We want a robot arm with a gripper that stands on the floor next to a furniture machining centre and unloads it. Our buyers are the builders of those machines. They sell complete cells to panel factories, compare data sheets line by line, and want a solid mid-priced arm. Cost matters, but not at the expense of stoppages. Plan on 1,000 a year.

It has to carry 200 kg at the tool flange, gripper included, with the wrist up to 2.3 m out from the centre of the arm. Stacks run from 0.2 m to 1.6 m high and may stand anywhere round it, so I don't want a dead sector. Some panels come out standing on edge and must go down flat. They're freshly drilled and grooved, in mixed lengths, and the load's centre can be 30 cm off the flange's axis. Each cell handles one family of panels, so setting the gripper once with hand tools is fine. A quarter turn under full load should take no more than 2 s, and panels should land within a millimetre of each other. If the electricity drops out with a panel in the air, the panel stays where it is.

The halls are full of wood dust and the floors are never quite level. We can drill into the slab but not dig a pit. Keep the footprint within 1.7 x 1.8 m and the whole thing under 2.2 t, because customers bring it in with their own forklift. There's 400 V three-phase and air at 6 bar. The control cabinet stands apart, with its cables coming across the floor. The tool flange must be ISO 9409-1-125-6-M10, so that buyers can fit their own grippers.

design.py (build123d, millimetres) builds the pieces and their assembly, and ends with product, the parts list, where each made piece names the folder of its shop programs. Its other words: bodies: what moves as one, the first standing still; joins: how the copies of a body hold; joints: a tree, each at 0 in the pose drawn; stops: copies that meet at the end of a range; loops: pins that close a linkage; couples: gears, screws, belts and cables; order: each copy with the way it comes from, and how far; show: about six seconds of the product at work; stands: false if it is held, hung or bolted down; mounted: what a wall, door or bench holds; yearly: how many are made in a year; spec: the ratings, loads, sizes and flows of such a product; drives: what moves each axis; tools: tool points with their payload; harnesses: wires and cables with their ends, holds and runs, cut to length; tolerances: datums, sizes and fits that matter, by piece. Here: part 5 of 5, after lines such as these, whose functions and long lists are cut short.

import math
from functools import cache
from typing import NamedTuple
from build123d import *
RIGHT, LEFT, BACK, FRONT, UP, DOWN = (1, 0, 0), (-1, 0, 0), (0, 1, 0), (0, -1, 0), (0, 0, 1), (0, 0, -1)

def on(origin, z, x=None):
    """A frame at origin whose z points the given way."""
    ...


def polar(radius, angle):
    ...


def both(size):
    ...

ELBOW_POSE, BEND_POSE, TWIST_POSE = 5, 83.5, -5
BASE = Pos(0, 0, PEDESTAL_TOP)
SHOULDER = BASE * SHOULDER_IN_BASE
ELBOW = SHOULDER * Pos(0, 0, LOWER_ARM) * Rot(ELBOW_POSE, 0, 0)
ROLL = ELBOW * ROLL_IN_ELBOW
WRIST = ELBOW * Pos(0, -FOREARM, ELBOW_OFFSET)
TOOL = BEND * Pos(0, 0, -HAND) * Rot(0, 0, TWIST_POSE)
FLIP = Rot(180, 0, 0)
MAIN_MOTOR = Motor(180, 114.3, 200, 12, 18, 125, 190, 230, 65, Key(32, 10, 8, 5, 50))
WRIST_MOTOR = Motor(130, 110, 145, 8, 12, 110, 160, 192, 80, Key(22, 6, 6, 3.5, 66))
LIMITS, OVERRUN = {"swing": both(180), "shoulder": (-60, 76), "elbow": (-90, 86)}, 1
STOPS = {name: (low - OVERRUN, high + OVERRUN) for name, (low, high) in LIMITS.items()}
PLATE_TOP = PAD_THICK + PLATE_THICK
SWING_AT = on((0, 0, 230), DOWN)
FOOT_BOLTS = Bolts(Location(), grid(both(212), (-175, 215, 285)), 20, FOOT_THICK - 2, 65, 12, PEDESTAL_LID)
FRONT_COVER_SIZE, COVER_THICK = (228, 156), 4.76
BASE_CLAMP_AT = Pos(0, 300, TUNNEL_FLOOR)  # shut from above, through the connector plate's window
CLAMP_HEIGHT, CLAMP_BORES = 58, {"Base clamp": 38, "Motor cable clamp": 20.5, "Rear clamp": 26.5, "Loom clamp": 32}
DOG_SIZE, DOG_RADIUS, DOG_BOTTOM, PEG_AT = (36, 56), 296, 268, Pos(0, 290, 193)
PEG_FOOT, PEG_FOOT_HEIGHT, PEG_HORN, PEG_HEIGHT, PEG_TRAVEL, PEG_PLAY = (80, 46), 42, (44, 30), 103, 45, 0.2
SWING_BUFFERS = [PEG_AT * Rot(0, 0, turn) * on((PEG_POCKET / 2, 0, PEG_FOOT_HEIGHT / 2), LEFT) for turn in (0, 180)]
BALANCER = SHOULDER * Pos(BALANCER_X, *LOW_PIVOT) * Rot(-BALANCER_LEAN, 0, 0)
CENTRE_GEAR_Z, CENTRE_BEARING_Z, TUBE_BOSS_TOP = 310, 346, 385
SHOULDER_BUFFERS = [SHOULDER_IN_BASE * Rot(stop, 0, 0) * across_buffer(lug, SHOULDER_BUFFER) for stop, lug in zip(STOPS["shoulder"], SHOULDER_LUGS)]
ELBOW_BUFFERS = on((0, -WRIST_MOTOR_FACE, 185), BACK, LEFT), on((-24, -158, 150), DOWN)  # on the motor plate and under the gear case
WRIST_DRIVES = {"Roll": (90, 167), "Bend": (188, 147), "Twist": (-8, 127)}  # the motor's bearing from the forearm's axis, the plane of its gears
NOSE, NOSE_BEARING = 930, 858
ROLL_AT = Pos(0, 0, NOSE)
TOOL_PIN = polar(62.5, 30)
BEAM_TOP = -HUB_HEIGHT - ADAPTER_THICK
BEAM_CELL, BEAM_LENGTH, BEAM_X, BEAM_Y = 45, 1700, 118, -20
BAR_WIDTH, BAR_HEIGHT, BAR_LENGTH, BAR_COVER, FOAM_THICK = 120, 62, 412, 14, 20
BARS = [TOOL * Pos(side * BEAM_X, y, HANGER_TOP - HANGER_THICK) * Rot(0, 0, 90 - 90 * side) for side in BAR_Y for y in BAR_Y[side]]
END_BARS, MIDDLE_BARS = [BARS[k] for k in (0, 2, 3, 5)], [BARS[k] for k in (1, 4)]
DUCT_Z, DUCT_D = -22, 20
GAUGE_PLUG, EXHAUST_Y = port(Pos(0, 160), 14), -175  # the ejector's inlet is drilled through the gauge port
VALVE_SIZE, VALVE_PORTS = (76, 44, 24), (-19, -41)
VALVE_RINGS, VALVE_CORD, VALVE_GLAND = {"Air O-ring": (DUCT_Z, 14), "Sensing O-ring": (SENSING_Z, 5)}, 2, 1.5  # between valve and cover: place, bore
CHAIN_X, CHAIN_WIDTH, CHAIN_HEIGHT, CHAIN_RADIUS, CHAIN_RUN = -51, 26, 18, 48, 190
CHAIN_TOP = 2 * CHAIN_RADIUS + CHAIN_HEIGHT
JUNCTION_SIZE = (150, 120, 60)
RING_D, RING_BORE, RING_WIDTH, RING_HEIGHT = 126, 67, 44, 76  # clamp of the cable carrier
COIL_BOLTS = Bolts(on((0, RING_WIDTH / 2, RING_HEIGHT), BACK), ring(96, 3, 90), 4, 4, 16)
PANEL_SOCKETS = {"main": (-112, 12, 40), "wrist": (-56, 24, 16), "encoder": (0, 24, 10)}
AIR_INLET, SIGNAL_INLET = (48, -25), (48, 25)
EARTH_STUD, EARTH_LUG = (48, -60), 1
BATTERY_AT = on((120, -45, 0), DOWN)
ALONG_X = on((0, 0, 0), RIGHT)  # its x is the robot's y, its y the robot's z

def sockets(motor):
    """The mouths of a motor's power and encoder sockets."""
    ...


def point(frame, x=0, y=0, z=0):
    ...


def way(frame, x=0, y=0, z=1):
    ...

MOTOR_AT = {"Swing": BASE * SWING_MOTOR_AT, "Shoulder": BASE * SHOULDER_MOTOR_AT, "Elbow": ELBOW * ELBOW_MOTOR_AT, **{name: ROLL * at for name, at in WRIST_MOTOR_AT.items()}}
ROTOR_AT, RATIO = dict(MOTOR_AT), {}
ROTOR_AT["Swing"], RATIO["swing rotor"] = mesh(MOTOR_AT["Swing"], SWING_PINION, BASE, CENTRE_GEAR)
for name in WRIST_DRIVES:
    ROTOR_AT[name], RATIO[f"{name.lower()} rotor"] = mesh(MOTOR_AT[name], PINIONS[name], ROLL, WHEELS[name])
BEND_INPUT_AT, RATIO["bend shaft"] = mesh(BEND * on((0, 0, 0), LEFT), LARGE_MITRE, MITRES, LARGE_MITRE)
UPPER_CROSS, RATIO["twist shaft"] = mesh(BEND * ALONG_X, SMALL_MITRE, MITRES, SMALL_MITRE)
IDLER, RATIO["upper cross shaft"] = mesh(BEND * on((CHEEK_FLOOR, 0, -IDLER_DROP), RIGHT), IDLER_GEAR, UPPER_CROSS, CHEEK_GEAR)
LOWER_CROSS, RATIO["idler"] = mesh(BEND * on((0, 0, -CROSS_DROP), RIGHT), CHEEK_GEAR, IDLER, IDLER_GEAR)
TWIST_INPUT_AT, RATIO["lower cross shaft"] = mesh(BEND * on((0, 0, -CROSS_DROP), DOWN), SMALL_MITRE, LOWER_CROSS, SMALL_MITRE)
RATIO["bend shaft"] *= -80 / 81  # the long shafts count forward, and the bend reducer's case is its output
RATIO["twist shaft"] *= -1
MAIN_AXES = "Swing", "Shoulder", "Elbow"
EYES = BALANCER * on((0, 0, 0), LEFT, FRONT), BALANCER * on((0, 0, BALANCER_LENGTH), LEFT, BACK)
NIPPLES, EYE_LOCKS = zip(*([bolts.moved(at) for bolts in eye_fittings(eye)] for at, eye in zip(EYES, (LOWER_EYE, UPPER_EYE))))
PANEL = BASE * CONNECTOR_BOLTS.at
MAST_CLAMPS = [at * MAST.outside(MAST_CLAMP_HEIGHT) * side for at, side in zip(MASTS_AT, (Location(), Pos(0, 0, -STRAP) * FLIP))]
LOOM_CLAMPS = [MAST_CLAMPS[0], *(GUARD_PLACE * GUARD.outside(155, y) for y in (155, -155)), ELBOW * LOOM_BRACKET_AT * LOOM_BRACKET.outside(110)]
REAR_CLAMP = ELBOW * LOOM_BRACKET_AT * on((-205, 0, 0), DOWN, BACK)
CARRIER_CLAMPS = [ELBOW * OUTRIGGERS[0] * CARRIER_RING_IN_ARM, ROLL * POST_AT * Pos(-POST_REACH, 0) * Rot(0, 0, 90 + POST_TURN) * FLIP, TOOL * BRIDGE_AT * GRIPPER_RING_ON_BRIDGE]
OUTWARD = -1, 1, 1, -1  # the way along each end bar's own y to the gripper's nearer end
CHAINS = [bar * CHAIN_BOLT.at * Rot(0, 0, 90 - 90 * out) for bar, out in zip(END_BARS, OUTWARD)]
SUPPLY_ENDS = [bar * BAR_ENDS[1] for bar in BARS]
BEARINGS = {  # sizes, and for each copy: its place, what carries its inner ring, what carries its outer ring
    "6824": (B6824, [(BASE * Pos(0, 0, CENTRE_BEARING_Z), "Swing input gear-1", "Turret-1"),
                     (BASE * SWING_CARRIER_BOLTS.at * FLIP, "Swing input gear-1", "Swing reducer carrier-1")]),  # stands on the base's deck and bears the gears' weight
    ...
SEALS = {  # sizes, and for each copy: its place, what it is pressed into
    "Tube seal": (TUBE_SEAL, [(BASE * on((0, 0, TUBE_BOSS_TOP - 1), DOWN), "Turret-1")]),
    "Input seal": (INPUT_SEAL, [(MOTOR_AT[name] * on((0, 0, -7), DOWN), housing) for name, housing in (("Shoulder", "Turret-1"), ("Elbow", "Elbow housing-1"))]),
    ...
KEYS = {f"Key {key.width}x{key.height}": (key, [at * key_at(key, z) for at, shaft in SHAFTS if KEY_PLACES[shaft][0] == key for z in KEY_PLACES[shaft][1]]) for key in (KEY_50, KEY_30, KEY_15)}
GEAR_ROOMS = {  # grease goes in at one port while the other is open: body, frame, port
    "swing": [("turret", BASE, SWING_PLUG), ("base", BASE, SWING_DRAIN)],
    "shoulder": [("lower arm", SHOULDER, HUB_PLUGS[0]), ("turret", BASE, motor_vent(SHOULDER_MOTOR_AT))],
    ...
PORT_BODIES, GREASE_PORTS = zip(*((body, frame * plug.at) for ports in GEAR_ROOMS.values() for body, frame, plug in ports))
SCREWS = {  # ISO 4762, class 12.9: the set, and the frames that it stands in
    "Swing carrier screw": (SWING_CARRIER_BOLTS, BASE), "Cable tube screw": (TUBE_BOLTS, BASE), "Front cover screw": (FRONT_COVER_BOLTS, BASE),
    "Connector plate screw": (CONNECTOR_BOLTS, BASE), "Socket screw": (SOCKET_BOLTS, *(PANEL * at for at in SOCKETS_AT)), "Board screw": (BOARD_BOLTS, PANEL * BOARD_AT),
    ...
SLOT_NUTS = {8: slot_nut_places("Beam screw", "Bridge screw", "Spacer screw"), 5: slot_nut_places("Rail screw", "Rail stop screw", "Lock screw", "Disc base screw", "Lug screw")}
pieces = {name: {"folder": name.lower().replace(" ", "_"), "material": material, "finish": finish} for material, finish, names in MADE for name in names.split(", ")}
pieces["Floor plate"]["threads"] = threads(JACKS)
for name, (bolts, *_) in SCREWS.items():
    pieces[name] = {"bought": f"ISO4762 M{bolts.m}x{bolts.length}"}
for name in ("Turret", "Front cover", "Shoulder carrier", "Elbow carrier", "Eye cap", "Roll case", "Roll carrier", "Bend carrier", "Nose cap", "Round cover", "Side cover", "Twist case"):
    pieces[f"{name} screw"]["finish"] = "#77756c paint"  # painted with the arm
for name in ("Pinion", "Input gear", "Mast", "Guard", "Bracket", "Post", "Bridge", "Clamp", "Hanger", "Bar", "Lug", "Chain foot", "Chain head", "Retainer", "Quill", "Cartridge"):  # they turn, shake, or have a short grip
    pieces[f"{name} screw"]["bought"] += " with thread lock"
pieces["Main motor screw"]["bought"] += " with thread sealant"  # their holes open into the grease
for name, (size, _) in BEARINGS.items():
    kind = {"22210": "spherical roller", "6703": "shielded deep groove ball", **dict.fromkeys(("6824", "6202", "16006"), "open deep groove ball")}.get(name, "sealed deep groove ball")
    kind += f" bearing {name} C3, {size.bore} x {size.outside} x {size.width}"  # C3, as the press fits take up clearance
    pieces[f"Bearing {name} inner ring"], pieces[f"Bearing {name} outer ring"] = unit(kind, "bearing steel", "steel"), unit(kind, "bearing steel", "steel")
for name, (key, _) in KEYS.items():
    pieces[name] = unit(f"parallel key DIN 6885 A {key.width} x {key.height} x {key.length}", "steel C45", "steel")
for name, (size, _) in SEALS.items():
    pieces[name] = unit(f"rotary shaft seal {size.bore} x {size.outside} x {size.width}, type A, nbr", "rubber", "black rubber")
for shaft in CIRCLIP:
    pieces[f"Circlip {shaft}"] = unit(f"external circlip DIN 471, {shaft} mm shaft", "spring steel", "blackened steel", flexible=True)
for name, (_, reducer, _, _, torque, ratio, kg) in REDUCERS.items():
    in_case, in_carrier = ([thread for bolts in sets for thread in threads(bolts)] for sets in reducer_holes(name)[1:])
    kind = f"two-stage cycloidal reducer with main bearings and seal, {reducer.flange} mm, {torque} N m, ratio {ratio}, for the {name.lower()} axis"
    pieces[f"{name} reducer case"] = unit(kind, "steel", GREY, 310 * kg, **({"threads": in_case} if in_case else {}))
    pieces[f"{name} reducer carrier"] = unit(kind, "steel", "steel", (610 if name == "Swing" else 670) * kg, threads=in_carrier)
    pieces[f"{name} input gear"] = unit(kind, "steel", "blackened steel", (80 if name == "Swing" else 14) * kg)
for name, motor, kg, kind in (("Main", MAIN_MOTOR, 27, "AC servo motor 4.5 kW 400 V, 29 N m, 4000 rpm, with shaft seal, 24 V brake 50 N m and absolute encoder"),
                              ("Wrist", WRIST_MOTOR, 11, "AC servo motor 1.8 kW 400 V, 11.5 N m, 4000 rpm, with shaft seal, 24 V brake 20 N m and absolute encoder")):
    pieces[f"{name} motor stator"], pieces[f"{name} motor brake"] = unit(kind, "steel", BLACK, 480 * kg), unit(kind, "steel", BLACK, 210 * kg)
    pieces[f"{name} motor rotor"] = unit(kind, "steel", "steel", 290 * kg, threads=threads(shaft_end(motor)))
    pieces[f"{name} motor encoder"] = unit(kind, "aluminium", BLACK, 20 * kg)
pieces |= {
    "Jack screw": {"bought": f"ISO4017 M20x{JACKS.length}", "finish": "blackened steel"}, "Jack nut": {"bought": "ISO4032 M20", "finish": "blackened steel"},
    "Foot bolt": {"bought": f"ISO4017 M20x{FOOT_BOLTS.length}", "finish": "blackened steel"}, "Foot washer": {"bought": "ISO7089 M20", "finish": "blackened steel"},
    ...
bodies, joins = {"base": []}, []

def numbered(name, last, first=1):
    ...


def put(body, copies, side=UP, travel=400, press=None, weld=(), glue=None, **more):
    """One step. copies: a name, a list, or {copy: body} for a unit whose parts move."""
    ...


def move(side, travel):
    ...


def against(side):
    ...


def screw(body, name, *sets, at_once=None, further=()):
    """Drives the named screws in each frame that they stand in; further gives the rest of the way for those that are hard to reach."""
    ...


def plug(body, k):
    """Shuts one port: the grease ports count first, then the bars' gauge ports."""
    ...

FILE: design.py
def bearing(name, k, side, travel=400):
    return {"put": [f"Bearing {name} inner ring-{k}", f"Bearing {name} outer ring-{k}"], "from": list(side), "travel": travel}


def seal(body, name, k, side):
    return put(body, f"{name}-{k}", side, press=SEALS[name][1][k - 1][1])


def key(body, name, k, shaft, then=None):
    out = way(KEYS[name][1][k - 1])
    return put(body, f"{name}-{k}", out, 40, shaft, **({"path": [move(out, 4), move(then, 300)]} if then else {}))


def group(name, side, travel, *inner):
    return [{"group": name, "steps": list(inner)}, {"put": [f"@{name}"], "from": list(side), "travel": travel}]


def reducer(name, case, carrier, gear, side):
    return put(None, {f"{name} reducer case-1": case, f"{name} reducer carrier-1": carrier, f"{name} input gear-1": gear}, side)


def motor_copy(name, part):
    axes = MAIN_AXES if name in MAIN_AXES else tuple(WRIST_DRIVES)
    return f"{'Main' if name in MAIN_AXES else 'Wrist'} motor {part}-{axes.index(name) + 1}"


def motor(name, body):
    """Fits a motor. Its pinion or input gear is keyed and screwed to the shaft, and comes out with it."""
    rotor, side, number = f"{name.lower()} rotor", way(MOTOR_AT[name]), list(MOTOR_AT).index(name)
    fitted = [put(None, {motor_copy(name, part): rotor if part == "rotor" else body for part in ("stator", "rotor", "brake", "encoder")}, side)]
    if name in MAIN_AXES[1:]:
        fitted += screw(rotor, "Input gear screw", number - 1)
    else:
        k = max(number - 2, 0)
        fitted = group(f"{name.lower()} motor", side, 400, *fitted, put(rotor, f"{name} pinion-1", against(side)), put(rotor, f"Pinion washer-{k + 1}", against(side)), *screw(rotor, "Pinion screw", k))
    if name == "Swing":  # it comes from behind, under the loom's clamp
        fitted[-1] = {"put": ["@swing motor"], "path": [move(UP, 100), move(BACK, 400)]}
    return fitted + screw(body, "Main motor screw" if name in MAIN_AXES else "Wrist motor screw", number % 3)


def clamp(body, copy, k):
    return [put(body, copy, way(SCREWS["Clamp screw"][k + 1]), 15), *screw(body, "Clamp screw", k)]


def carrier_clamp(body, k):
    return [put(body, ("Carrier clamp-1", "Carrier guide-1", "Carrier clamp-2")[k], way(CARRIER_CLAMPS[k]), 100), *screw(body, "Carrier clamp screw", k)]


def cartridge(k, body):
    shaft = f"Cross shaft-{k}"
    built = group(f"cartridge {k}", RIGHT, 200, put(body, shaft), bearing("6302", 2 * k - 1, RIGHT), put(body, f"Bearing spacer-{k}", RIGHT), put("swing body", f"Cartridge-{k}", RIGHT),
                  put("swing body", f"Cartridge O-ring-{k}", LEFT), bearing("6302", 2 * k, RIGHT), put(body, f"Small shim-{k + 1}", LEFT),
                  key(body, "Key 5x5", 2 * k + 1, shaft), key(body, "Key 5x5", 2 * k + 2, shaft),
                  put(body, f"Cheek gear-{k}", RIGHT, press=shaft), put(body, f"Circlip 15-{k + 2}", RIGHT), put(body, f"Small mitre gear-{k + 1}", LEFT, press=shaft))
    return built + screw("swing body", "Cartridge screw", k - 1)


def pivot(k, link, body):
    front = way(NIPPLES[k - 1].at)
    return [seal(body, "Eye seal", k, LEFT), bearing("22210", k, LEFT), put(link, f"Circlip 50-{k}", LEFT), put(body, f"Eye cap-{k}", LEFT), *screw(body, "Eye cap screw", k - 1),
            put(body, [f"Grease nipple-{k}", f"Eye set screw-{k}"], front, 60)]


AHEAD, BEHIND, ABOVE, BELOW = way(ROLL), against(way(ROLL)), way(TOOL), against(way(TOOL))


def vacuum_bar(k):
    """Hangs one bar under its beam: the middle ones on spacer blocks, the end ones on carriages that a bracket locks."""
    n, along, out = k + 1, way(BARS[k], 0, 1, 0), way(BARS[k], 1, 0, 0)
    hanger = [put("gripper", f"Hanger plate-{n}", BELOW), *screw("gripper", "Hanger screw", k)]
    joins.append([f"Foam pad-{n}", f"Bar body-{n}", "glue"])
    bar = group(f"vacuum bar {n}", BELOW, 200, put("gripper", f"Supply cover-{n}"), put("gripper", f"Cover gasket-{2 * n}", against(along)),
                put("gripper", f"Ejector-{n}", against(along)), put("gripper", f"Bar body-{n}", against(along)), put("gripper", f"Silencer-{n}", against(along), press=f"Bar body-{n}"),
                put("gripper", f"Cover gasket-{2 * n - 1}", against(along)), put("gripper", f"End cover-{n}", against(along)), *screw("gripper", "End cover screw", 2 * k, 2 * k + 1),
                put("gripper", [f"{name}-{n}" for name in VALVE_RINGS], along), put("gripper", f"Valve-{n}", along),
                *screw("gripper", "Valve screw", k), *plug("gripper", len(GREASE_PORTS) + n), put("gripper", f"Foam pad-{n}", BELOW)) + screw("gripper", "Bar screw", k)
    if k % 3 == 1:
        return [put("gripper", f"Spacer block-{k // 3 + 1}", BELOW), *screw("gripper", "Spacer screw", k // 3), *hanger, *bar]
    e = (0, 2, 3, 5).index(k)
    covered, free = screw("gripper", "Rail screw", e, at_once=3)
    return [put("gripper", [f"Rail-{e + 1}", f"Carriage-{e + 1}"], BELOW), free, {**covered, "aside": {f"Carriage-{e + 1}": move(along, 150 * OUTWARD[e])}},
            put("gripper", f"Rail stop-{e + 1}", BELOW), *screw("gripper", "Rail stop screw", e), *hanger,
            put("gripper", f"Lock bracket-{e + 1}", out), *screw("gripper", "Lock screw", e), *screw("gripper", "Lock foot screw", e), *bar,
            put("gripper", f"Disc base-{e + 1}", out), *screw("gripper", "Disc base screw", e), put("gripper", f"Stop disc-{e + 1}", out), *screw("gripper", "Disc screw", e),
            put("gripper", f"Energy chain-{e + 1}", ABOVE), *screw("gripper", "Chain foot screw", e), put("gripper", f"Chain lug-{e + 1}", ABOVE),
            *screw("gripper", "Lug screw", e), *screw("gripper", "Chain head screw", e)]


def beam(k):
    """One beam with its slot nuts and its three bars, built on the bench."""
    nuts = [((TOOL.inverse() * place).position, f"Slot nut M{m}-{n}") for m in SLOT_NUTS for n, place in enumerate(SLOT_NUTS[m], 1)]
    mine = sorted(((at.Y, copy) for at, copy in nuts if (at.X < 0) == k), reverse=True)
    return group(f"beam {k + 1}", BELOW, 200, put("gripper", f"Beam-{k + 1}"), *(put("gripper", copy, way(TOOL, 0, -1, 0), BEAM_LENGTH) for _, copy in mine),
                 *(step for bar in range(3 * k, 3 * k + 3) for step in vacuum_bar(bar)))


BY_WINDOW, INTO_CASE = [(0, 0, 160), (0, 150, 0), (0, 0, 500)], [move(BEHIND, 75), move(UP, 400)]
WALLS = numbered("Pedestal side", 2) + numbered("Pedestal end", 2)
joins += [["Bend input gear-1", "Bend input shaft-1", "press"], ["Twist input gear-1", "Twist input shaft-1", "press"]]
order = [
    # the stand: the box is welded upside down while it is open, in the bevels and with 8 mm fillets inside, and with a sealing run outside that is ground flush;
    # then it gets an 8 mm fillet all round on the floor plate
    put("base", "Floor plate-1"),
    *group("pedestal", UP, 400, put("base", "Pedestal top-1"), put("base", WALLS[:2], DOWN, weld=["Pedestal top-1", "Floor plate-1"]),
           put("base", WALLS[2:], DOWN, weld=["Pedestal top-1", "Floor plate-1", *WALLS[:2]])),
    put("base", numbered("Levelling pad", 8), DOWN, 20), put("base", numbered("Jack nut", 8)), put("base", numbered("Jack screw", 8)), put("base", numbered("Anchor", 12)),
    put("base", numbered("Foot dowel", 2), press="Pedestal top-1"), put("base", "Glide sheet-1", glue="Pedestal top-1"),
    # swing axis, built on the bench; the flat joints of all gear rooms get liquid gasket
    *group("base", UP, 400, reducer("Swing", "turret", "base", "swing input", UP), bearing("6824", 2, DOWN), put("swing input", "Centre gear-1", press="Swing input gear-1"),
           bearing("6824", 1, UP), put("turret", "Turret-1"), *screw("turret", "Turret screw", at_once=1, further={7: BY_WINDOW, 8: BY_WINDOW}), *screw("turret", "Turret back screw"),
           put("base", "Base-1", DOWN), *screw("base", "Swing carrier screw"), put("base", "Cable tube-1", DOWN, 450), *screw("base", "Cable tube screw")),
    *(put("base", numbered(name, 6)[k::2], path=[move(UP, FOOT_BOLTS.length + 5), move(side, 400)]) for k, side in enumerate((LEFT, RIGHT)) for name in ("Foot washer", "Foot bolt")),
    seal("turret", "Tube seal", 1, UP),
    *(put("base", f"Swing buffer-{k}", path=[move(way(at), 15), move(UP, 60)]) for k, at in enumerate(SWING_BUFFERS, 1)),
    put("stop peg", "Stop peg-1", path=[move(UP, PEG_FOOT_HEIGHT + 2), move(RIGHT, 300)]), put("base", "Stop lid-1", path=[move(UP, 62), move(BACK, 300)]), *screw("base", "Stop lid screw"),
    put("stop peg", "Slot cover-1", glue="Stop peg-1", path=[move(UP, 44), move(BACK, 300)]),
    *group("left mast", UP, 400, put("turret", "Cable mast-1"), *clamp("turret", "Loom clamp-1", 3)),
    *group("right mast", UP, 400, put("turret", "Cable mast-2"), *clamp("turret", "Motor cable clamp-1", 1)), *screw("turret", "Mast screw"), *motor("Swing", "turret"),
    # shoulder
    *(put("turret", f"Shoulder buffer-{k}", way(at), 60) for k, at in enumerate(SHOULDER_BUFFERS, 1)),
    reducer("Shoulder", "turret", "lower arm", "shoulder rotor", LEFT), *screw("turret", "Shoulder case screw"), seal("turret", "Input seal", 1, RIGHT),
    *motor("Shoulder", "turret"), put("lower arm", "Lower arm-1", LEFT), *screw("lower arm", "Shoulder carrier screw"),
    put("lower arm", "Loom guard-1", LEFT), *screw("lower arm", "Guard screw"), *clamp("lower arm", "Loom clamp-2", 4), *clamp("lower arm", "Loom clamp-3", 5),
    # elbow
    *group("elbow", RIGHT, 500, put("upper arm", "Elbow housing-1"), put("upper arm", "Elbow buffer-2", way(ELBOW * ELBOW_BUFFERS[1]), 60),
           reducer("Elbow", "upper arm", "lower arm", "elbow rotor", LEFT), *screw("upper arm", "Elbow case screw"), seal("upper arm", "Input seal", 2, RIGHT),
           seal("upper arm", "Roll shaft seal", 1, BEHIND), put("upper arm", numbered("Plate dowel", 2), BEHIND, press="Elbow housing-1"), *motor("Elbow", "upper arm")),
    *screw("lower arm", "Elbow carrier screw"),
    # balancer: hung with the arm upright, and charged once its eyes are on their pins
    put("turret", "Pivot pin-1", LEFT, press="Turret-1"), put("lower arm", "Pivot pin-2", LEFT, press="Lower arm-1"),

    {"group": "shroud", "steps": [put("balancer rod", "Shroud flange-1"), put("balancer rod", "Shroud-1", against(way(BALANCER)), weld=["Shroud flange-1"])]},
    *group("balancer", LEFT, 400, put(None, {"Gas spring cylinder-1": "balancer cylinder", "Gas spring rod-1": "balancer rod"}),
           put("balancer cylinder", "Lower eye-1", against(way(BALANCER))), {"put": ["@shroud"], "from": way(BALANCER), "travel": 400}, put("balancer rod", "Upper eye-1", way(BALANCER))),
    *pivot(1, "turret", "balancer cylinder"), *pivot(2, "lower arm", "balancer rod"),
    # forearm and roll drive
    put("upper arm", "Forearm-1", AHEAD), *screw("upper arm", "Forearm screw", at_once=5),
    *group("roll shaft", AHEAD, 900, put("roll shaft", "Roll shaft-1"), seal("roll shaft", "Bend shaft seal", 1, BEHIND), seal("roll shaft", "Bend shaft seal", 2, AHEAD)),
    seal("upper arm", "Roll shaft seal", 2, AHEAD), bearing("6010", 2, AHEAD), put("upper arm", numbered("Retaining washer", 3), AHEAD), *screw("upper arm", "Retainer screw"),
    bearing("6010", 1, BEHIND), key("roll shaft", "Key 8x5", 1, "Roll shaft-1", BEHIND), key("roll shaft", "Key 8x5", 2, "Roll shaft-1", AHEAD),
    put("roll shaft", "Roll wheel-1", glue="Roll shaft-1", path=INTO_CASE), put("roll shaft", "Circlip 50-3", BEHIND),
    reducer("Roll", "upper arm", "wrist base", "roll shaft", AHEAD), *screw("upper arm", "Roll case screw"),
    # the two inner shafts are built into the quill on the bench, and get their wheels from behind
    *group("inner shafts", AHEAD, 1200, put("bend shaft", "Bend shaft-1"), bearing("16006", 1, AHEAD), put("wrist base", "Quill-1", BEHIND, 1100), put("bend shaft", "Large shim-1", AHEAD),
           key("bend shaft", "Key 6x4", 2, "Bend shaft-1"), put("bend shaft", "Large mitre gear-1", AHEAD, press="Bend shaft-1"),
           *group("twist shaft", BEHIND, 1200, put("twist shaft", "Twist shaft-1"), put("twist shaft", "Snap ring-2", AHEAD, 600), bearing("6703", 1, BEHIND, 600), put("twist shaft", "Snap ring-1", BEHIND, 600)),
           seal("bend shaft", "Twist shaft seal", 1, BEHIND), seal("bend shaft", "Twist shaft seal", 2, AHEAD),
           bearing("6202", 4, AHEAD), put("twist shaft", "Small shim-1", AHEAD), key("twist shaft", "Key 5x5", 2, "Twist shaft-1", AHEAD),
           put("twist shaft", "Small mitre gear-1", AHEAD, press="Twist shaft-1"), put("twist shaft", "Circlip 15-2", AHEAD)),
    *screw("wrist base", "Quill screw", at_once=1), bearing("6806", 1, BEHIND), key("bend shaft", "Key 6x4", 1, "Bend shaft-1", BEHIND), put("bend shaft", "Bend wheel-1", glue="Bend shaft-1", path=INTO_CASE),
    put("bend shaft", "Circlip 30-1", BEHIND), key("twist shaft", "Key 5x5", 1, "Twist shaft-1", BEHIND), put("twist shaft", "Twist wheel-1", press="Twist shaft-1", path=INTO_CASE),
    bearing("6002", 1, BEHIND), put("twist shaft", "Circlip 15-1", BEHIND), put("upper arm", "Motor plate-1", path=[move(BEHIND, 16), move(way(ROLL, 0, 1, 0), 400)]),
    *screw("upper arm", "Motor plate screw"), put("upper arm", "Elbow buffer-1", path=[move(BEHIND, 13), move(UP, 400)]), *(step for name in WRIST_DRIVES for step in motor(name, "upper arm")),
    # the wrist is built on the bench, and goes on and comes off as a whole
    *group("wrist", AHEAD, 400, put("wrist base", "Wrist base-1"), bearing("6812", 1, RIGHT), seal("wrist base", "Wrist seal", 1, RIGHT), put("swing body", "Swing body-1", BELOW),
           *group("bend drive", LEFT, 300, put("bend input", "Bend input shaft-1"), bearing("16006", 2, LEFT), put("bend input", "Large shim-2", RIGHT),
                  key("bend input", "Key 6x4", 3, "Bend input shaft-1"), key("bend input", "Key 6x4", 4, "Bend input shaft-1"), reducer("Bend", "swing body", "wrist base", "bend input", LEFT),
                  bearing("16006", 3, LEFT), put("bend input", "Circlip 30-2", LEFT), put("bend input", "Large mitre gear-2", RIGHT, press="Bend input shaft-1")),
           *screw("swing body", "Bend case screw"), *screw("wrist base", "Bend carrier screw", at_once=2, further={15: [(0, 90, 0), (0, 0, -300)]}),
           *group("round cover", LEFT, 100, put("swing body", "Round cover-1"), put("swing body", "Cover O-ring-1", RIGHT)),
           *screw("swing body", "Round cover screw"), *cartridge(1, "upper cross shaft"), *cartridge(2, "lower cross shaft"),
           put("swing body", "Idler stud-1", RIGHT, press="Swing body-1"), *group("idler", RIGHT, 100, put("idler", "Idler gear-1"), bearing("6202", 1, LEFT)), put("swing body", "Circlip 15-6", RIGHT),
           put("swing body", "Side cover-1", RIGHT), *screw("swing body", "Side cover screw"),
           *group("twist drive", BELOW, 200, put("twist input", "Twist input shaft-1"), bearing("6202", 2, BELOW), put("twist input", "Small shim-4", ABOVE),
                  key("twist input", "Key 5x5", 7, "Twist input shaft-1"), key("twist input", "Key 5x5", 8, "Twist input shaft-1"), reducer("Twist", "swing body", "gripper", "twist input", BELOW),
                  bearing("6202", 3, BELOW), put("twist input", "Circlip 15-5", BELOW), put("twist input", "Small mitre gear-4", ABOVE, press="Twist input shaft-1")),
           *screw("swing body", "Twist case screw"), put("gripper", "Tool flange-1", BELOW), *screw("gripper", "Flange screw")),
    *screw("wrist base", "Roll carrier screw", at_once=1), put("wrist base", "Nose cap-1", AHEAD), *screw("wrist base", "Nose cap screw"),
    # the gear rooms are filled and shut
    *(step for k, body in enumerate(PORT_BODIES, 1) for step in plug(body, k)),
    # gripper
    *group("hub", BELOW, 100, put("gripper", "Adapter hub-1"), put("gripper", "Tool dowel-1", ABOVE, press="Adapter hub-1")), *screw("gripper", "Tool screw"),
    put("gripper", "Adapter plate-1", BELOW), *screw("gripper", "Adapter screw"), put("gripper", "Junction box-1", BELOW), *screw("gripper", "Junction screw"),
    *beam(0), *beam(1), *screw("gripper", "Beam screw", at_once=1),
    # brackets for the cables, and the covers of the base
    put("base", "Base clamp-1", path=[move(UP, 60), move(BACK, 300)]),
    *group("gripper clamp", ABOVE, 200, put("gripper", "Clamp bridge-1"), *carrier_clamp("gripper", 2)), *screw("gripper", "Bridge screw"),
    *group("elbow clamp", RIGHT, 200, put("upper arm", "Carrier arm-1"), *carrier_clamp("upper arm", 0), put("upper arm", "Guard coil-1", way(CARRIER_CLAMPS[0] * COIL_BOLTS.at)),
           *screw("upper arm", "Coil screw")),
    put("upper arm", "Loom bracket-1", LEFT), *screw("upper arm", "Bracket screw"),
    *clamp("upper arm", "Rear clamp-1", 2), *clamp("upper arm", "Loom clamp-4", 6),
    put("upper arm", "Carrier post-1", RIGHT), *screw("upper arm", "Post screw"), *carrier_clamp("upper arm", 1), *screw("base", "Clamp screw", 0, further={1: [move(BACK, 300)]}),
    *group("connector plate", BACK, 200, put("base", "Connector plate-1"), put("base", [*numbered("Panel socket", len(PANEL_SOCKETS)), "Air inlet-1", "Signal socket-1"], BACK), *screw("base", "Socket screw"),
           *screw("base", "Earth screw"), put("base", "Earth nut-1", BACK),
           put("base", numbered("Standoff", 4), FRONT), put("base", "Backup board-1", FRONT), *screw("base", "Board screw"), put("base", "Encoder battery-1", FRONT), *screw("base", "Battery screw")),
    *screw("base", "Connector plate screw"), put("base", "Front cover-1", FRONT), *screw("base", "Front cover screw")]

# A ball bearing is pressed on one ring only. The other slides in its seat, or is bonded where it alone locates a long shaft
USUAL_FITS = "press", None  # inner ring, outer ring
FITS = {"22210-1": ("press", "press"), "22210-2": ("press", "press"), "6812-1": (None, "press"), "6202-1": (None, "press"), "6703-1": (None, None),
        "16006-1": ("press", "glue"), "6202-4": ("press", "glue")}
for name, (_, fitted) in BEARINGS.items():
    for k, (_, *seats) in enumerate(fitted, 1):
        for part, seat, fit in zip(("inner", "outer"), seats, FITS.get(f"{name}-{k}", USUAL_FITS)):
            next(copies for copies in bodies.values() if seat in copies).append(f"Bearing {name} {part} ring-{k}")
            if fit:
                joins.append([f"Bearing {name} {part} ring-{k}", seat, fit])


# ================================================================ joints and gearing
def hinge(name, parent, frame, moves=None, span=None, pose=0):
    return {"name": name, "type": "hinge", "on": parent, "moves": moves or name, "at": point(frame), "axis": way(frame), **({"range": [end - pose for end in span]} if span else {})}


# Shoulder and elbow run from buffer to buffer. The controller keeps the gripper, which is longer than the forearm, clear of the arm
joints = [
    hinge("swing", "base", BASE * SWING_AT * FLIP, "turret", LIMITS["swing"]), hinge("shoulder", "turret", SHOULDER * ALONG_X, "lower arm", STOPS["shoulder"]),
    hinge("elbow", "lower arm", ELBOW * ALONG_X, "upper arm", STOPS["elbow"], ELBOW_POSE),
    # roll and twist turn 360 each way on the bare arm, and 200 with the cable carrier
    hinge("roll", "upper arm", ROLL * ROLL_AT, "wrist base", both(200)), hinge("bend", "wrist base", WRIST * ALONG_X, "swing body", both(125), BEND_POSE),
    hinge("twist", "swing body", TOOL, "gripper", both(200), TWIST_POSE),
    hinge("balancer foot", "turret", EYES[0], "balancer cylinder"),
    {"name": "balancer stroke", "type": "slide", "on": "balancer cylinder", "moves": "balancer rod", "at": point(BALANCER, z=600), "axis": way(BALANCER), "range": [-195, 5]},
    # the peg slides freely between its buffers; the turret's dog pushes it over the swing's last seventeen degrees
    {"name": "stop peg", "type": "slide", "on": "base", "moves": "stop peg", "at": point(BASE * PEG_AT, z=PEG_FOOT_HEIGHT / 2), "axis": RIGHT, "range": both(PEG_TRAVEL)},
    hinge("swing input", "turret", BASE * Pos(0, 0, CENTRE_BEARING_Z)),
    *(hinge(f"{name.lower()} rotor", "turret" if name in MAIN_AXES[:2] else "upper arm", at) for name, at in MOTOR_AT.items()),
    hinge("roll shaft", "upper arm", ROLL * Pos(0, 0, NOSE_BEARING)), hinge("bend shaft", "upper arm", ROLL * ROLL_AT), hinge("twist shaft", "upper arm", ROLL * ROLL_AT),
    hinge("bend input", "swing body", BEND_INPUT_AT), hinge("upper cross shaft", "swing body", UPPER_CROSS), hinge("idler", "swing body", IDLER),
    hinge("lower cross shaft", "swing body", LOWER_CROSS), hinge("twist input", "swing body", TWIST_INPUT_AT)]
stops = [{"joint": joint, "at": at, "between": [piece, buffer]} for joint, piece, ends, buffers in (
    ("stop peg", "Stop peg-1", (PEG_TRAVEL, -PEG_TRAVEL), numbered("Swing buffer", 2)),
    ("shoulder", "Lower arm-1", STOPS["shoulder"], numbered("Shoulder buffer", 2)), ("elbow", "Lower arm-1", [end - ELBOW_POSE for end in STOPS["elbow"]], numbered("Elbow buffer", 2)))
    for at, buffer in zip(ends, buffers)]
couples = [{"follows": follower, "drive": name.lower(), "ratio": ratio, "between": [f"{name} input gear-1", f"{name} reducer {part}-1"], "unit": True}
           for name, follower, part, ratio in (("Swing", "swing input", "carrier", -36), ("Shoulder", "shoulder rotor", "carrier", 201), ("Elbow", "elbow rotor", "carrier", -201),
                                               ("Roll", "roll shaft", "carrier", 81), ("Bend", "bend input", "carrier", 81), ("Twist", "twist input", "carrier", -57))]
couples += [{"follows": follower, "drive": drive, "ratio": RATIO[follower], "between": pair} for follower, drive, *pair in (
    ("swing rotor", "swing input", "Swing pinion-1", "Centre gear-1"), ("roll rotor", "roll shaft", "Roll pinion-1", "Roll wheel-1"),
    ("bend shaft", "bend input", "Large mitre gear-1", "Large mitre gear-2"), ("bend rotor", "bend shaft", "Bend pinion-1", "Bend wheel-1"),
    ("lower cross shaft", "twist input", "Small mitre gear-3", "Small mitre gear-4"), ("idler", "lower cross shaft", "Idler gear-1", "Cheek gear-2"),
    ("upper cross shaft", "idler", "Cheek gear-1", "Idler gear-1"), ("twist shaft", "upper cross shaft", "Small mitre gear-1", "Small mitre gear-2"),
    ("twist rotor", "twist shaft", "Twist pinion-1", "Twist wheel-1"))]

# ================================================================ wiring
# The controller stands in a cabinet of its own on 400 V three-phase, 7.5 kVA; its two-channel stop circuit cuts the drives and the brakes' 24 V.
# Motors: six drives, 400 V, 17 A for each main axis and 8 A for each wrist axis; floor cables, main and wrist sockets, a screened and jacketed core for each phase.
# Brakes: 24 V, 1 A each, from the controller's brake outputs; wrist socket, a screened pair to each motor.
# Encoders: 5 V, 0.2 A each, and a serial pair from each drive; floor cable, encoder socket, screened pairs to each; 3.6 V from the backup board.
# Gripper: 24 V, 1 A; six outputs to the valves and six inputs from their vacuum switches; signal socket, screened tool cables, junction box. Air at 6 bar runs beside them.
# Every screen is clamped all round in the housings of its plugs.
# The swing winds a loop on the glide sheet and twists the 445 mm along its axis by 395 degrees a metre at most. So the arm is wired in thin torsion cables,
# loose in two sleeves; the thickest bears 400.
def end(copy, by, at, **more):
    """An end whose mouth is at the frame's origin and looks along its z."""
    return {"on": copy, "by": by, "at": point(at), "out": way(at), **more}


def held(copy, at, height=CLAMP_HEIGHT / 2, slope=0):
    return {"by": copy, "at": point(at, z=height), "along": list((Vector(way(at, 0, 1, 0)) + Vector(0, 0, slope)).normalized())}


def panel_ends(inside):
    """The three sockets and two inlets of the connector plate, from one side."""
    turn, socket, inlet = (FLIP, -12, COVER_THICK - 16) if inside else (Location(), 30, COVER_THICK + 16)
    return {**{name: end(f"Panel socket-{k}", f"heavy-duty {pins}", PANEL * Pos(x, 0, socket) * turn, row=UP, amps=amps, keyed="coding pins")
               for k, (name, (x, pins, amps)) in enumerate(PANEL_SOCKETS.items(), 1)},
            "air": end("Air inlet-1", "fitting", PANEL * Pos(*AIR_INLET, inlet) * turn), "signal": end("Signal socket-1", "M12 17", PANEL * Pos(*SIGNAL_INLET, inlet) * turn)}


def motor_ends(name, leave, encoder_leave):
    size = MAIN_MOTOR if name in MAIN_AXES else WRIST_MOTOR
    power, encoder = (MOTOR_AT[name] * on(mouth, FRONT) for mouth in sockets(size))
    return {f"{name} power": end(motor_copy(name, "brake"), "M23 6", power, exit=leave, keyed="lead length"),
            f"{name} encoder": end(motor_copy(name, "encoder"), "M17 6", encoder, keyed="lead length", **({"exit": encoder_leave} if encoder_leave else {}))}


ROBOT_CABLES = {"1x3.3": 5, "1x1.5": 4.1, "2x0.5": 4.7, "2x0.25": 4.1, "4x0.25": 4.5}  # diameters; 3.3 mm2 is AWG 12
EARTH_WIRES = {3.3: 2.9, 1.5: 2.1}


def loose_set(kind, *lines):
    """Thin cables that share both ends are listed as one, which takes the same room in the bundle; each bends and twists by itself"""
    sizes = [line["d"] for line in lines]
    return {**lines[0], "kind": f"{kind}, laid loose, none over {max(sizes)} mm", "d": round(math.hypot(*sizes), 1), "cores": [core for line in lines for core in line["cores"]]}


def robot_cable(area, start, finish, cores, first=1, far=1):
    size = f"{len(cores)}x{area}"
    return cable(f"{size} screened PTFE robot cable, {'600 V' if len(cores) == 1 else 'twisted pairs'}", ROBOT_CABLES[size], start, finish, cores, first, far)


def motor_supply(k, name):
    """A motor's socket, the first of its four contacts there, its cores' size and its current."""
    return ("main", 4 * k - 3, 3.3, 17) if name in MAIN_AXES else ("wrist", 4 * (k - len(MAIN_AXES)) - 3, 1.5, 8)


def motor_cables(k, name):
    (socket, first, area, amps), power, encoder = motor_supply(k, name), f"{name} power", f"{name} encoder"
    phases = [robot_cable(area, socket, power, [(f"{phase}{k}", colour, amps)], first + n, n + 1) for n, (phase, colour) in enumerate(zip("UVW", ("brown", "black", "grey")))]
    earth = cable("earth wire", EARTH_WIRES[area], socket, power, [("PE", "green-yellow")], first + 3, 4)
    brake = robot_cable(0.5, "wrist", power, [(f"BRAKE{k}", "red 0.5 mm2", 1), ("BRAKE_COMMON", "blue 0.5 mm2", 1)], 2 * k + 11, 5)
    kind = f"4x{area} PTFE robot cores, 600 V: three screened and jacketed singles and an earth wire"
    return [*([loose_set(kind, *phases, earth), brake] if name in MAIN_AXES else [loose_set(f"{kind}, with a screened brake pair", *phases, earth, brake)]),
            robot_cable(0.25, "encoder", encoder, [("+5V", "red", 0.2), ("0V", "black", 0.2), (f"DATA{k}+", "white", 0.02), (f"DATA{k}-", "blue", 0.02)], 4 * k - 3),
            robot_cable(0.25, "backup", encoder, [(f"BAT{k}", "orange", 0.001), ("GND", "black", 0.001)], 2 * k - 1, 5)]


def sleeved(*via, cover="sleeve"):
    return {"via": list(via), "cover": cover}


def valve_cores(k):
    return [("+24V", "brown", 0.05), (f"VALVE{k}", "white", 0.1), ("COMMON", "blue", 0.15), (f"VACUUM{k}", "black", 0.01)]


def cable(kind, d, start, finish, cores=(), first=1, far=1):
    return {"kind": kind, "d": d, "from": start, "to": finish, **({"cores": [[net, str(first + n), str(far + n), *rest] for n, (net, *rest) in enumerate(cores)]} if cores else {})}


TOOL_CORES = [("+24V", "brown", 0.3), ("COMMON", "blue", 0.9), *(core for k in range(1, len(BARS) + 1) for core in valve_cores(k)[1::2])]
# Roll and twist together wind up 1630 mm of it at most, and draw the last 200 of these from the loop behind the guide
CARRIER_SLOPE = 0.2  # how it lies in the flared bore of the ring on the gripper
PLUG_EXITS = {"Swing": (RIGHT, RIGHT), "Shoulder": (BACK, BACK), "Elbow": (BEHIND, BEHIND), "Roll": (LEFT, LEFT), "Bend": (LEFT, LEFT), "Twist": (RIGHT, RIGHT)}


def junction(x, side, drop):
    return TOOL * on((x, side * JUNCTION_SIZE[1] / 2, BEAM_TOP - drop), (0, side, 0))


arm_harness = {
    "name": "Arm", "after": "Carrier guide-1",
    "ends": {**panel_ends(True), "backup": {"board": "Backup board-1", "ref": "J3"}, **{key: value for name, exits in PLUG_EXITS.items() for key, value in motor_ends(name, *exits).items()},
             "tool air": end("Junction box-1", "fitting", junction(-10, -1, 28)), "tool signal": end("Junction box-1", "M12 17", junction(10, -1, 28))},
    "holds": {"base": held("Base clamp-1", BASE * BASE_CLAMP_AT), "mast": held("Motor cable clamp-1", MAST_CLAMPS[1]),
              **{f"loom {k}": held(f"Loom clamp-{k}", at) for k, at in enumerate(LOOM_CLAMPS, 1)}, "rear": held("Rear clamp-1", REAR_CLAMP),
              "elbow ring": held("Carrier clamp-1", CARRIER_CLAMPS[0], RING_HEIGHT), "tool ring": held("Carrier clamp-2", CARRIER_CLAMPS[2], RING_HEIGHT, CARRIER_SLOPE)},
    "runs": [sleeved("main", 250, "base"), sleeved("wrist", 225, "base"), sleeved("encoder", 215, "base"), ["air", 240, "base"], sleeved("signal", 255, "base"), sleeved("backup", 295, "base", cover="braid"),
             sleeved("base", 1070, [70, 150, 445], [150, 30, 437], [90, -50, 447], [20, 0, 560], [20, -5, 800], [22, -15, 900], [50, -25, 962], "mast"),
             sleeved("mast", 310, [185, 15, 965], "Swing power"), sleeved("mast", 330, [188, 35, 990], "Swing encoder"),
             sleeved("mast", 390, [225, -35, 966], [290, -110, 945], "Shoulder power"), sleeved("mast", 420, [230, -25, 968], [315, -110, 965], "Shoulder encoder"),
             sleeved("base", 1385, [-70, 140, 442], [-170, -40, 436], [-60, -195, 436], [50, -120, 440], [0, -5, 580], [-12, 0, 800], [-14, 12, 900], [-38, 33, 960], "loom 1",
                     885, [-185, 125, 985], [-262, 165, 1110], [-255, 35, 1275], "loom 2", 312, "loom 3",
                     890, [-258, -40, 1950], [-245, -190, 2250], "loom 4"),
             sleeved("loom 4", 170, "Bend power"), sleeved("loom 4", 150, "Bend encoder"),
             sleeved("loom 4", 400, [-185, -280, 2640], "Roll power"), sleeved("loom 4", 375, [-180, -255, 2620], "Roll encoder"),
             sleeved("loom 4", 565, [-235, -225, 2590], [-205, -110, 2590], [-130, -95, 2485], "rear"),
             sleeved("rear", 460, [170, -120, 2485], [240, -205, 2530], "Twist power"), sleeved("rear", 440, [150, -108, 2465], [215, -135, 2490], [235, -200, 2525], "Twist encoder"),
             sleeved("rear", 425, [220, -135, 2410], "Elbow power"), sleeved("rear", 480, [255, -135, 2385], "Elbow encoder"),
             sleeved("rear", 700, [210, -125, 2470], [280, -290, 2495], "elbow ring"),
             sleeved("elbow ring", 2350, [280, -750, 2327], [300, -900, 2310], [350, -1030, 2400], [375, -1090, 2540], [320, -1150, 2615],
                     point(CARRIER_CLAMPS[1], z=RING_HEIGHT), [160, -1240, 2570], [170, -1290, 2455], [185, -1335, 2365], [210, -1415, 2235], [240, -1570, 2075], [245, -1660, 2010], [260, -1770, 1980],
                     [250, -1880, 1985], [190, -1930, 2045], [105, -1895, 2100], [40, -1810, 2125], "tool ring", cover="conduit 50"),
             *(sleeved("tool ring", length, *(point(TOOL, *p) for p in ((-150, -250, 25), (-175, -335, 20), (-95, -415, -15), (x, -385, -75), (x, -250, -90))), name)
               for x, name, length in ((-10, "tool air", 790), (10, "tool signal", 770)))],
    "cables": [*(line for k, name in enumerate(MOTOR_AT, 1) for line in motor_cables(k, name)),
               cable("PU hose 12x9", 12, "air", "tool air"),
               loose_set("14x0.25 PTFE robot cores in four screened cables",
                         *(robot_cable(0.25, "signal", "tool signal", TOOL_CORES[a:b], a + 1, a + 1) for a, b in ((0, 2), (2, 6), (6, 10), (10, 14))))]}

floor_harness = {
    "name": "Floor",
    "ends": {**panel_ends(False), "earth": end("Earth screw-1", "ring M6", PANEL * on((*EARTH_STUD, COVER_THICK), FRONT), row=BACK),
             "controller": {"by": "open", "at": [-860, 1540, 21], "out": [-0.3, -0.95, 0.14]}},
    "holds": {"fork": {"at": [-20, 765, 315], "along": [-0.3, 0.1, -0.95]}, "plate": {"by": "tape", "on": "Floor plate-1", "at": [-500, 785, PLATE_TOP + 21], "along": LEFT}},
    "runs": [*([name, length, "fork"] for name, length in zip(panel_ends(False), (385, 365, 355, 372, 392))), ["earth", 395, "fork"],
             sleeved("fork", 615, [-200, 785, 80], "plate", 1130, [-790, 825, 30], [-940, 945, 22], [-955, 1250, 21], "controller")],
    "cables": [{**cable("main motor cable, screened, 600 V", 20, "main", "controller"), "amps": 17},  # twelve cores of 4 mm2
               {**cable("wrist motor and brake cable, screened, 600 V", 18.5, "wrist", "controller"), "amps": 8},  # twelve cores each of 1.5 and 0.5 mm2
               cable("encoder cable, screened", 10, "encoder", "controller"), cable("PU hose 12x9", 12, "air", "controller"), cable("signal cable, screened", 7.5, "signal", "controller")],
    "wires": [["PE", "earth.1", "controller.1", "6 mm2 green-yellow"]]}

battery_harness = {
    "name": "Battery", "after": "Encoder battery-1",
    "ends": {"cell": end("Encoder battery-1", "lead", PANEL * BATTERY_AT * on((-27, 0, 12), LEFT)), "board": {"board": "Backup board-1", "ref": "J1"}},
    "runs": [["cell", 105, "board"]],
    "wires": [["CELL1", "cell.1", "board.1", "AWG24 red", 0.001], ["GND", "cell.2", "board.2", "AWG24 black", 0.001]]}


def bar_harness(k):
    """Hose and cable from the junction box to one bar's valve; those of the end bars lie in their energy chains."""
    ports = [SUPPLY_ENDS[k] * on((VALVE_SIZE[0] / 2 + 6, y, BAR_COVER + VALVE_SIZE[2] / 2), RIGHT) for y in VALVE_PORTS]
    side, toward = (math.copysign(1, v) for v in point(TOOL.inverse() * ports[0])[:2])
    x = side * (56 if BARS[k] in END_BARS else 32)
    ends = {"air": end("Junction box-1", "fitting", junction(x, toward, 28)), "signal": end("Junction box-1", "M8 4", junction(x, toward, 46), keyed="lead length"),
            "valve air": end(f"Valve-{k + 1}", "fitting", ports[0]), "valve signal": end(f"Valve-{k + 1}", "M8 4", ports[1], keyed="label")}
    holds, runs = {}, [["air", 270, "valve air"], ["signal", 245, "valve signal"]]
    if BARS[k] in END_BARS:
        e = END_BARS.index(BARS[k])
        chain, low, high = CHAINS[e], CHAIN_HEIGHT / 2, CHAIN_TOP - CHAIN_HEIGHT / 2
        holds = {"head": {"tie": f"Energy chain-{e + 1}", "at": point(chain, 0, 30, high), "along": way(chain, 0, 1, 0)}, "foot": {"at": point(chain, 0, 30, low), "along": way(chain, 0, 1, 0)}}
        bend = [point(chain, 0, CHAIN_RUN + y, CHAIN_TOP / 2 + z) for y, z in (polar(CHAIN_RADIUS, angle) for angle in range(90, -91, -45))]
        back = [point(BARS[k], *p) for p in ((-58, -25, 30), (-92, -52, 24), (-124, -10, 5), (-132, 150, -20))] if OUTWARD[e] > 0 else []
        feed, tail = 535 if k == 3 else 490, 525 if back else 365
        runs = [["air", feed, "head"], ["signal", feed - 25, "head"], ["head", 472, *bend, point(chain, 0, 100, low), "foot"],
                ["foot", tail, *back, point(ports[0], z=70), "valve air"], ["foot", tail - 25, *back, point(ports[1], z=70), "valve signal"]]
    return {"name": f"Bar {k + 1}", "ends": ends, "holds": holds, "runs": runs,
            "cables": [cable("PU hose 8x6", 8, "air", "valve air"), cable("4x0.25 chain cable", 4.5, "signal", "valve signal", valve_cores(k + 1))]}


harnesses = [arm_harness, floor_harness, battery_harness, *map(bar_harness, range(len(BARS)))]

product = {
    "name": "Six-axis unloading robot arm with vacuum gripper",
    "yearly": 1000,
    "pieces": pieces, "bodies": bodies, "joins": joins, "joints": joints, "couples": couples, "order": order, "harnesses": harnesses,
    "stops": stops,
    "loops": [{"between": ["balancer rod", "lower arm"], "at": point(EYES[1]), "axis": RIGHT}],
    # No rating is above the reducer's, or above motor x ratio x 0.85. The payload includes the gripper. At full reach and load the balancer
    # takes some 6000 of the shoulder's 10000 N m. The twist motor turns with roll as well as with bend
    "drives": [{"joint": name.lower(), "by": [motor_copy(name, "stator"), motor_copy(name, "rotor")], "rated": rated, "peak": peak, "speed": speed, "brake": True, **more}
               for name, rated, peak, speed, more in (("Swing", 3100, 7800, 95, {}), ("Shoulder", 4900, 12250, 90, {}), ("Elbow", 4900, 12250, 95, {}), ("Roll", 1300, 3200, 120, {}),
                                                      ("Bend", 1300, 3200, 120, {"with": "roll"}), ("Twist", 700, 1900, 190, {"with": "bend"}))],
    "tolerances": {"together": [["Elbow housing", "Motor plate"]],
                   **{name: {"general": "ISO 2768-mK", "datums": [[0, 72, 0], [40, 0, 3]], "features": [{"at": [*TOOL_PIN, z], "size": fit, "position": 0.03}]}
                      for name, z, fit in (("Tool flange", 5, "H7"), ("Adapter hub", -5, "JS7"))}},
    "tools": [{"on": "Tool flange-1", "at": point(TOOL), "payload_kg": 200}],
    "stands": False, "mounted": [*numbered("Anchor", 12), *numbered("Levelling pad", 8)],
    "show": [{"move": {"swing": 55, "shoulder": 15, "elbow": 15, "roll": 25, "bend": -95, "twist": 75}, "seconds": 1.7},
             {"move": {"swing": 0, "shoulder": -10, "elbow": 0, "roll": 0, "bend": -20, "twist": 40}, "seconds": 1.3},
             {"move": {"swing": -60, "shoulder": 40, "elbow": 10, "bend": -48.5, "twist": 5}, "seconds": 1.7},
             {"move": {"swing": 0, "shoulder": 0, "elbow": 0, "bend": 0, "twist": 0}, "seconds": 1.5}],
    # 1130 kg for the arm; 690 for plate and pedestal and 55 for the gripper are estimates
    "spec": {"grams": 1875000, "watts": 5000, "mates": [["Tool flange-1", "PCD 125"]],
             "flows": [{"of": "air", "bar": 6, "in": point(SUPPLY_ENDS[1], 0, DUCT_Z, BAR_COVER - 1.5), "out": point(BARS[1], 0, EXHAUST_Y, -3), "bore": 2}]},
}
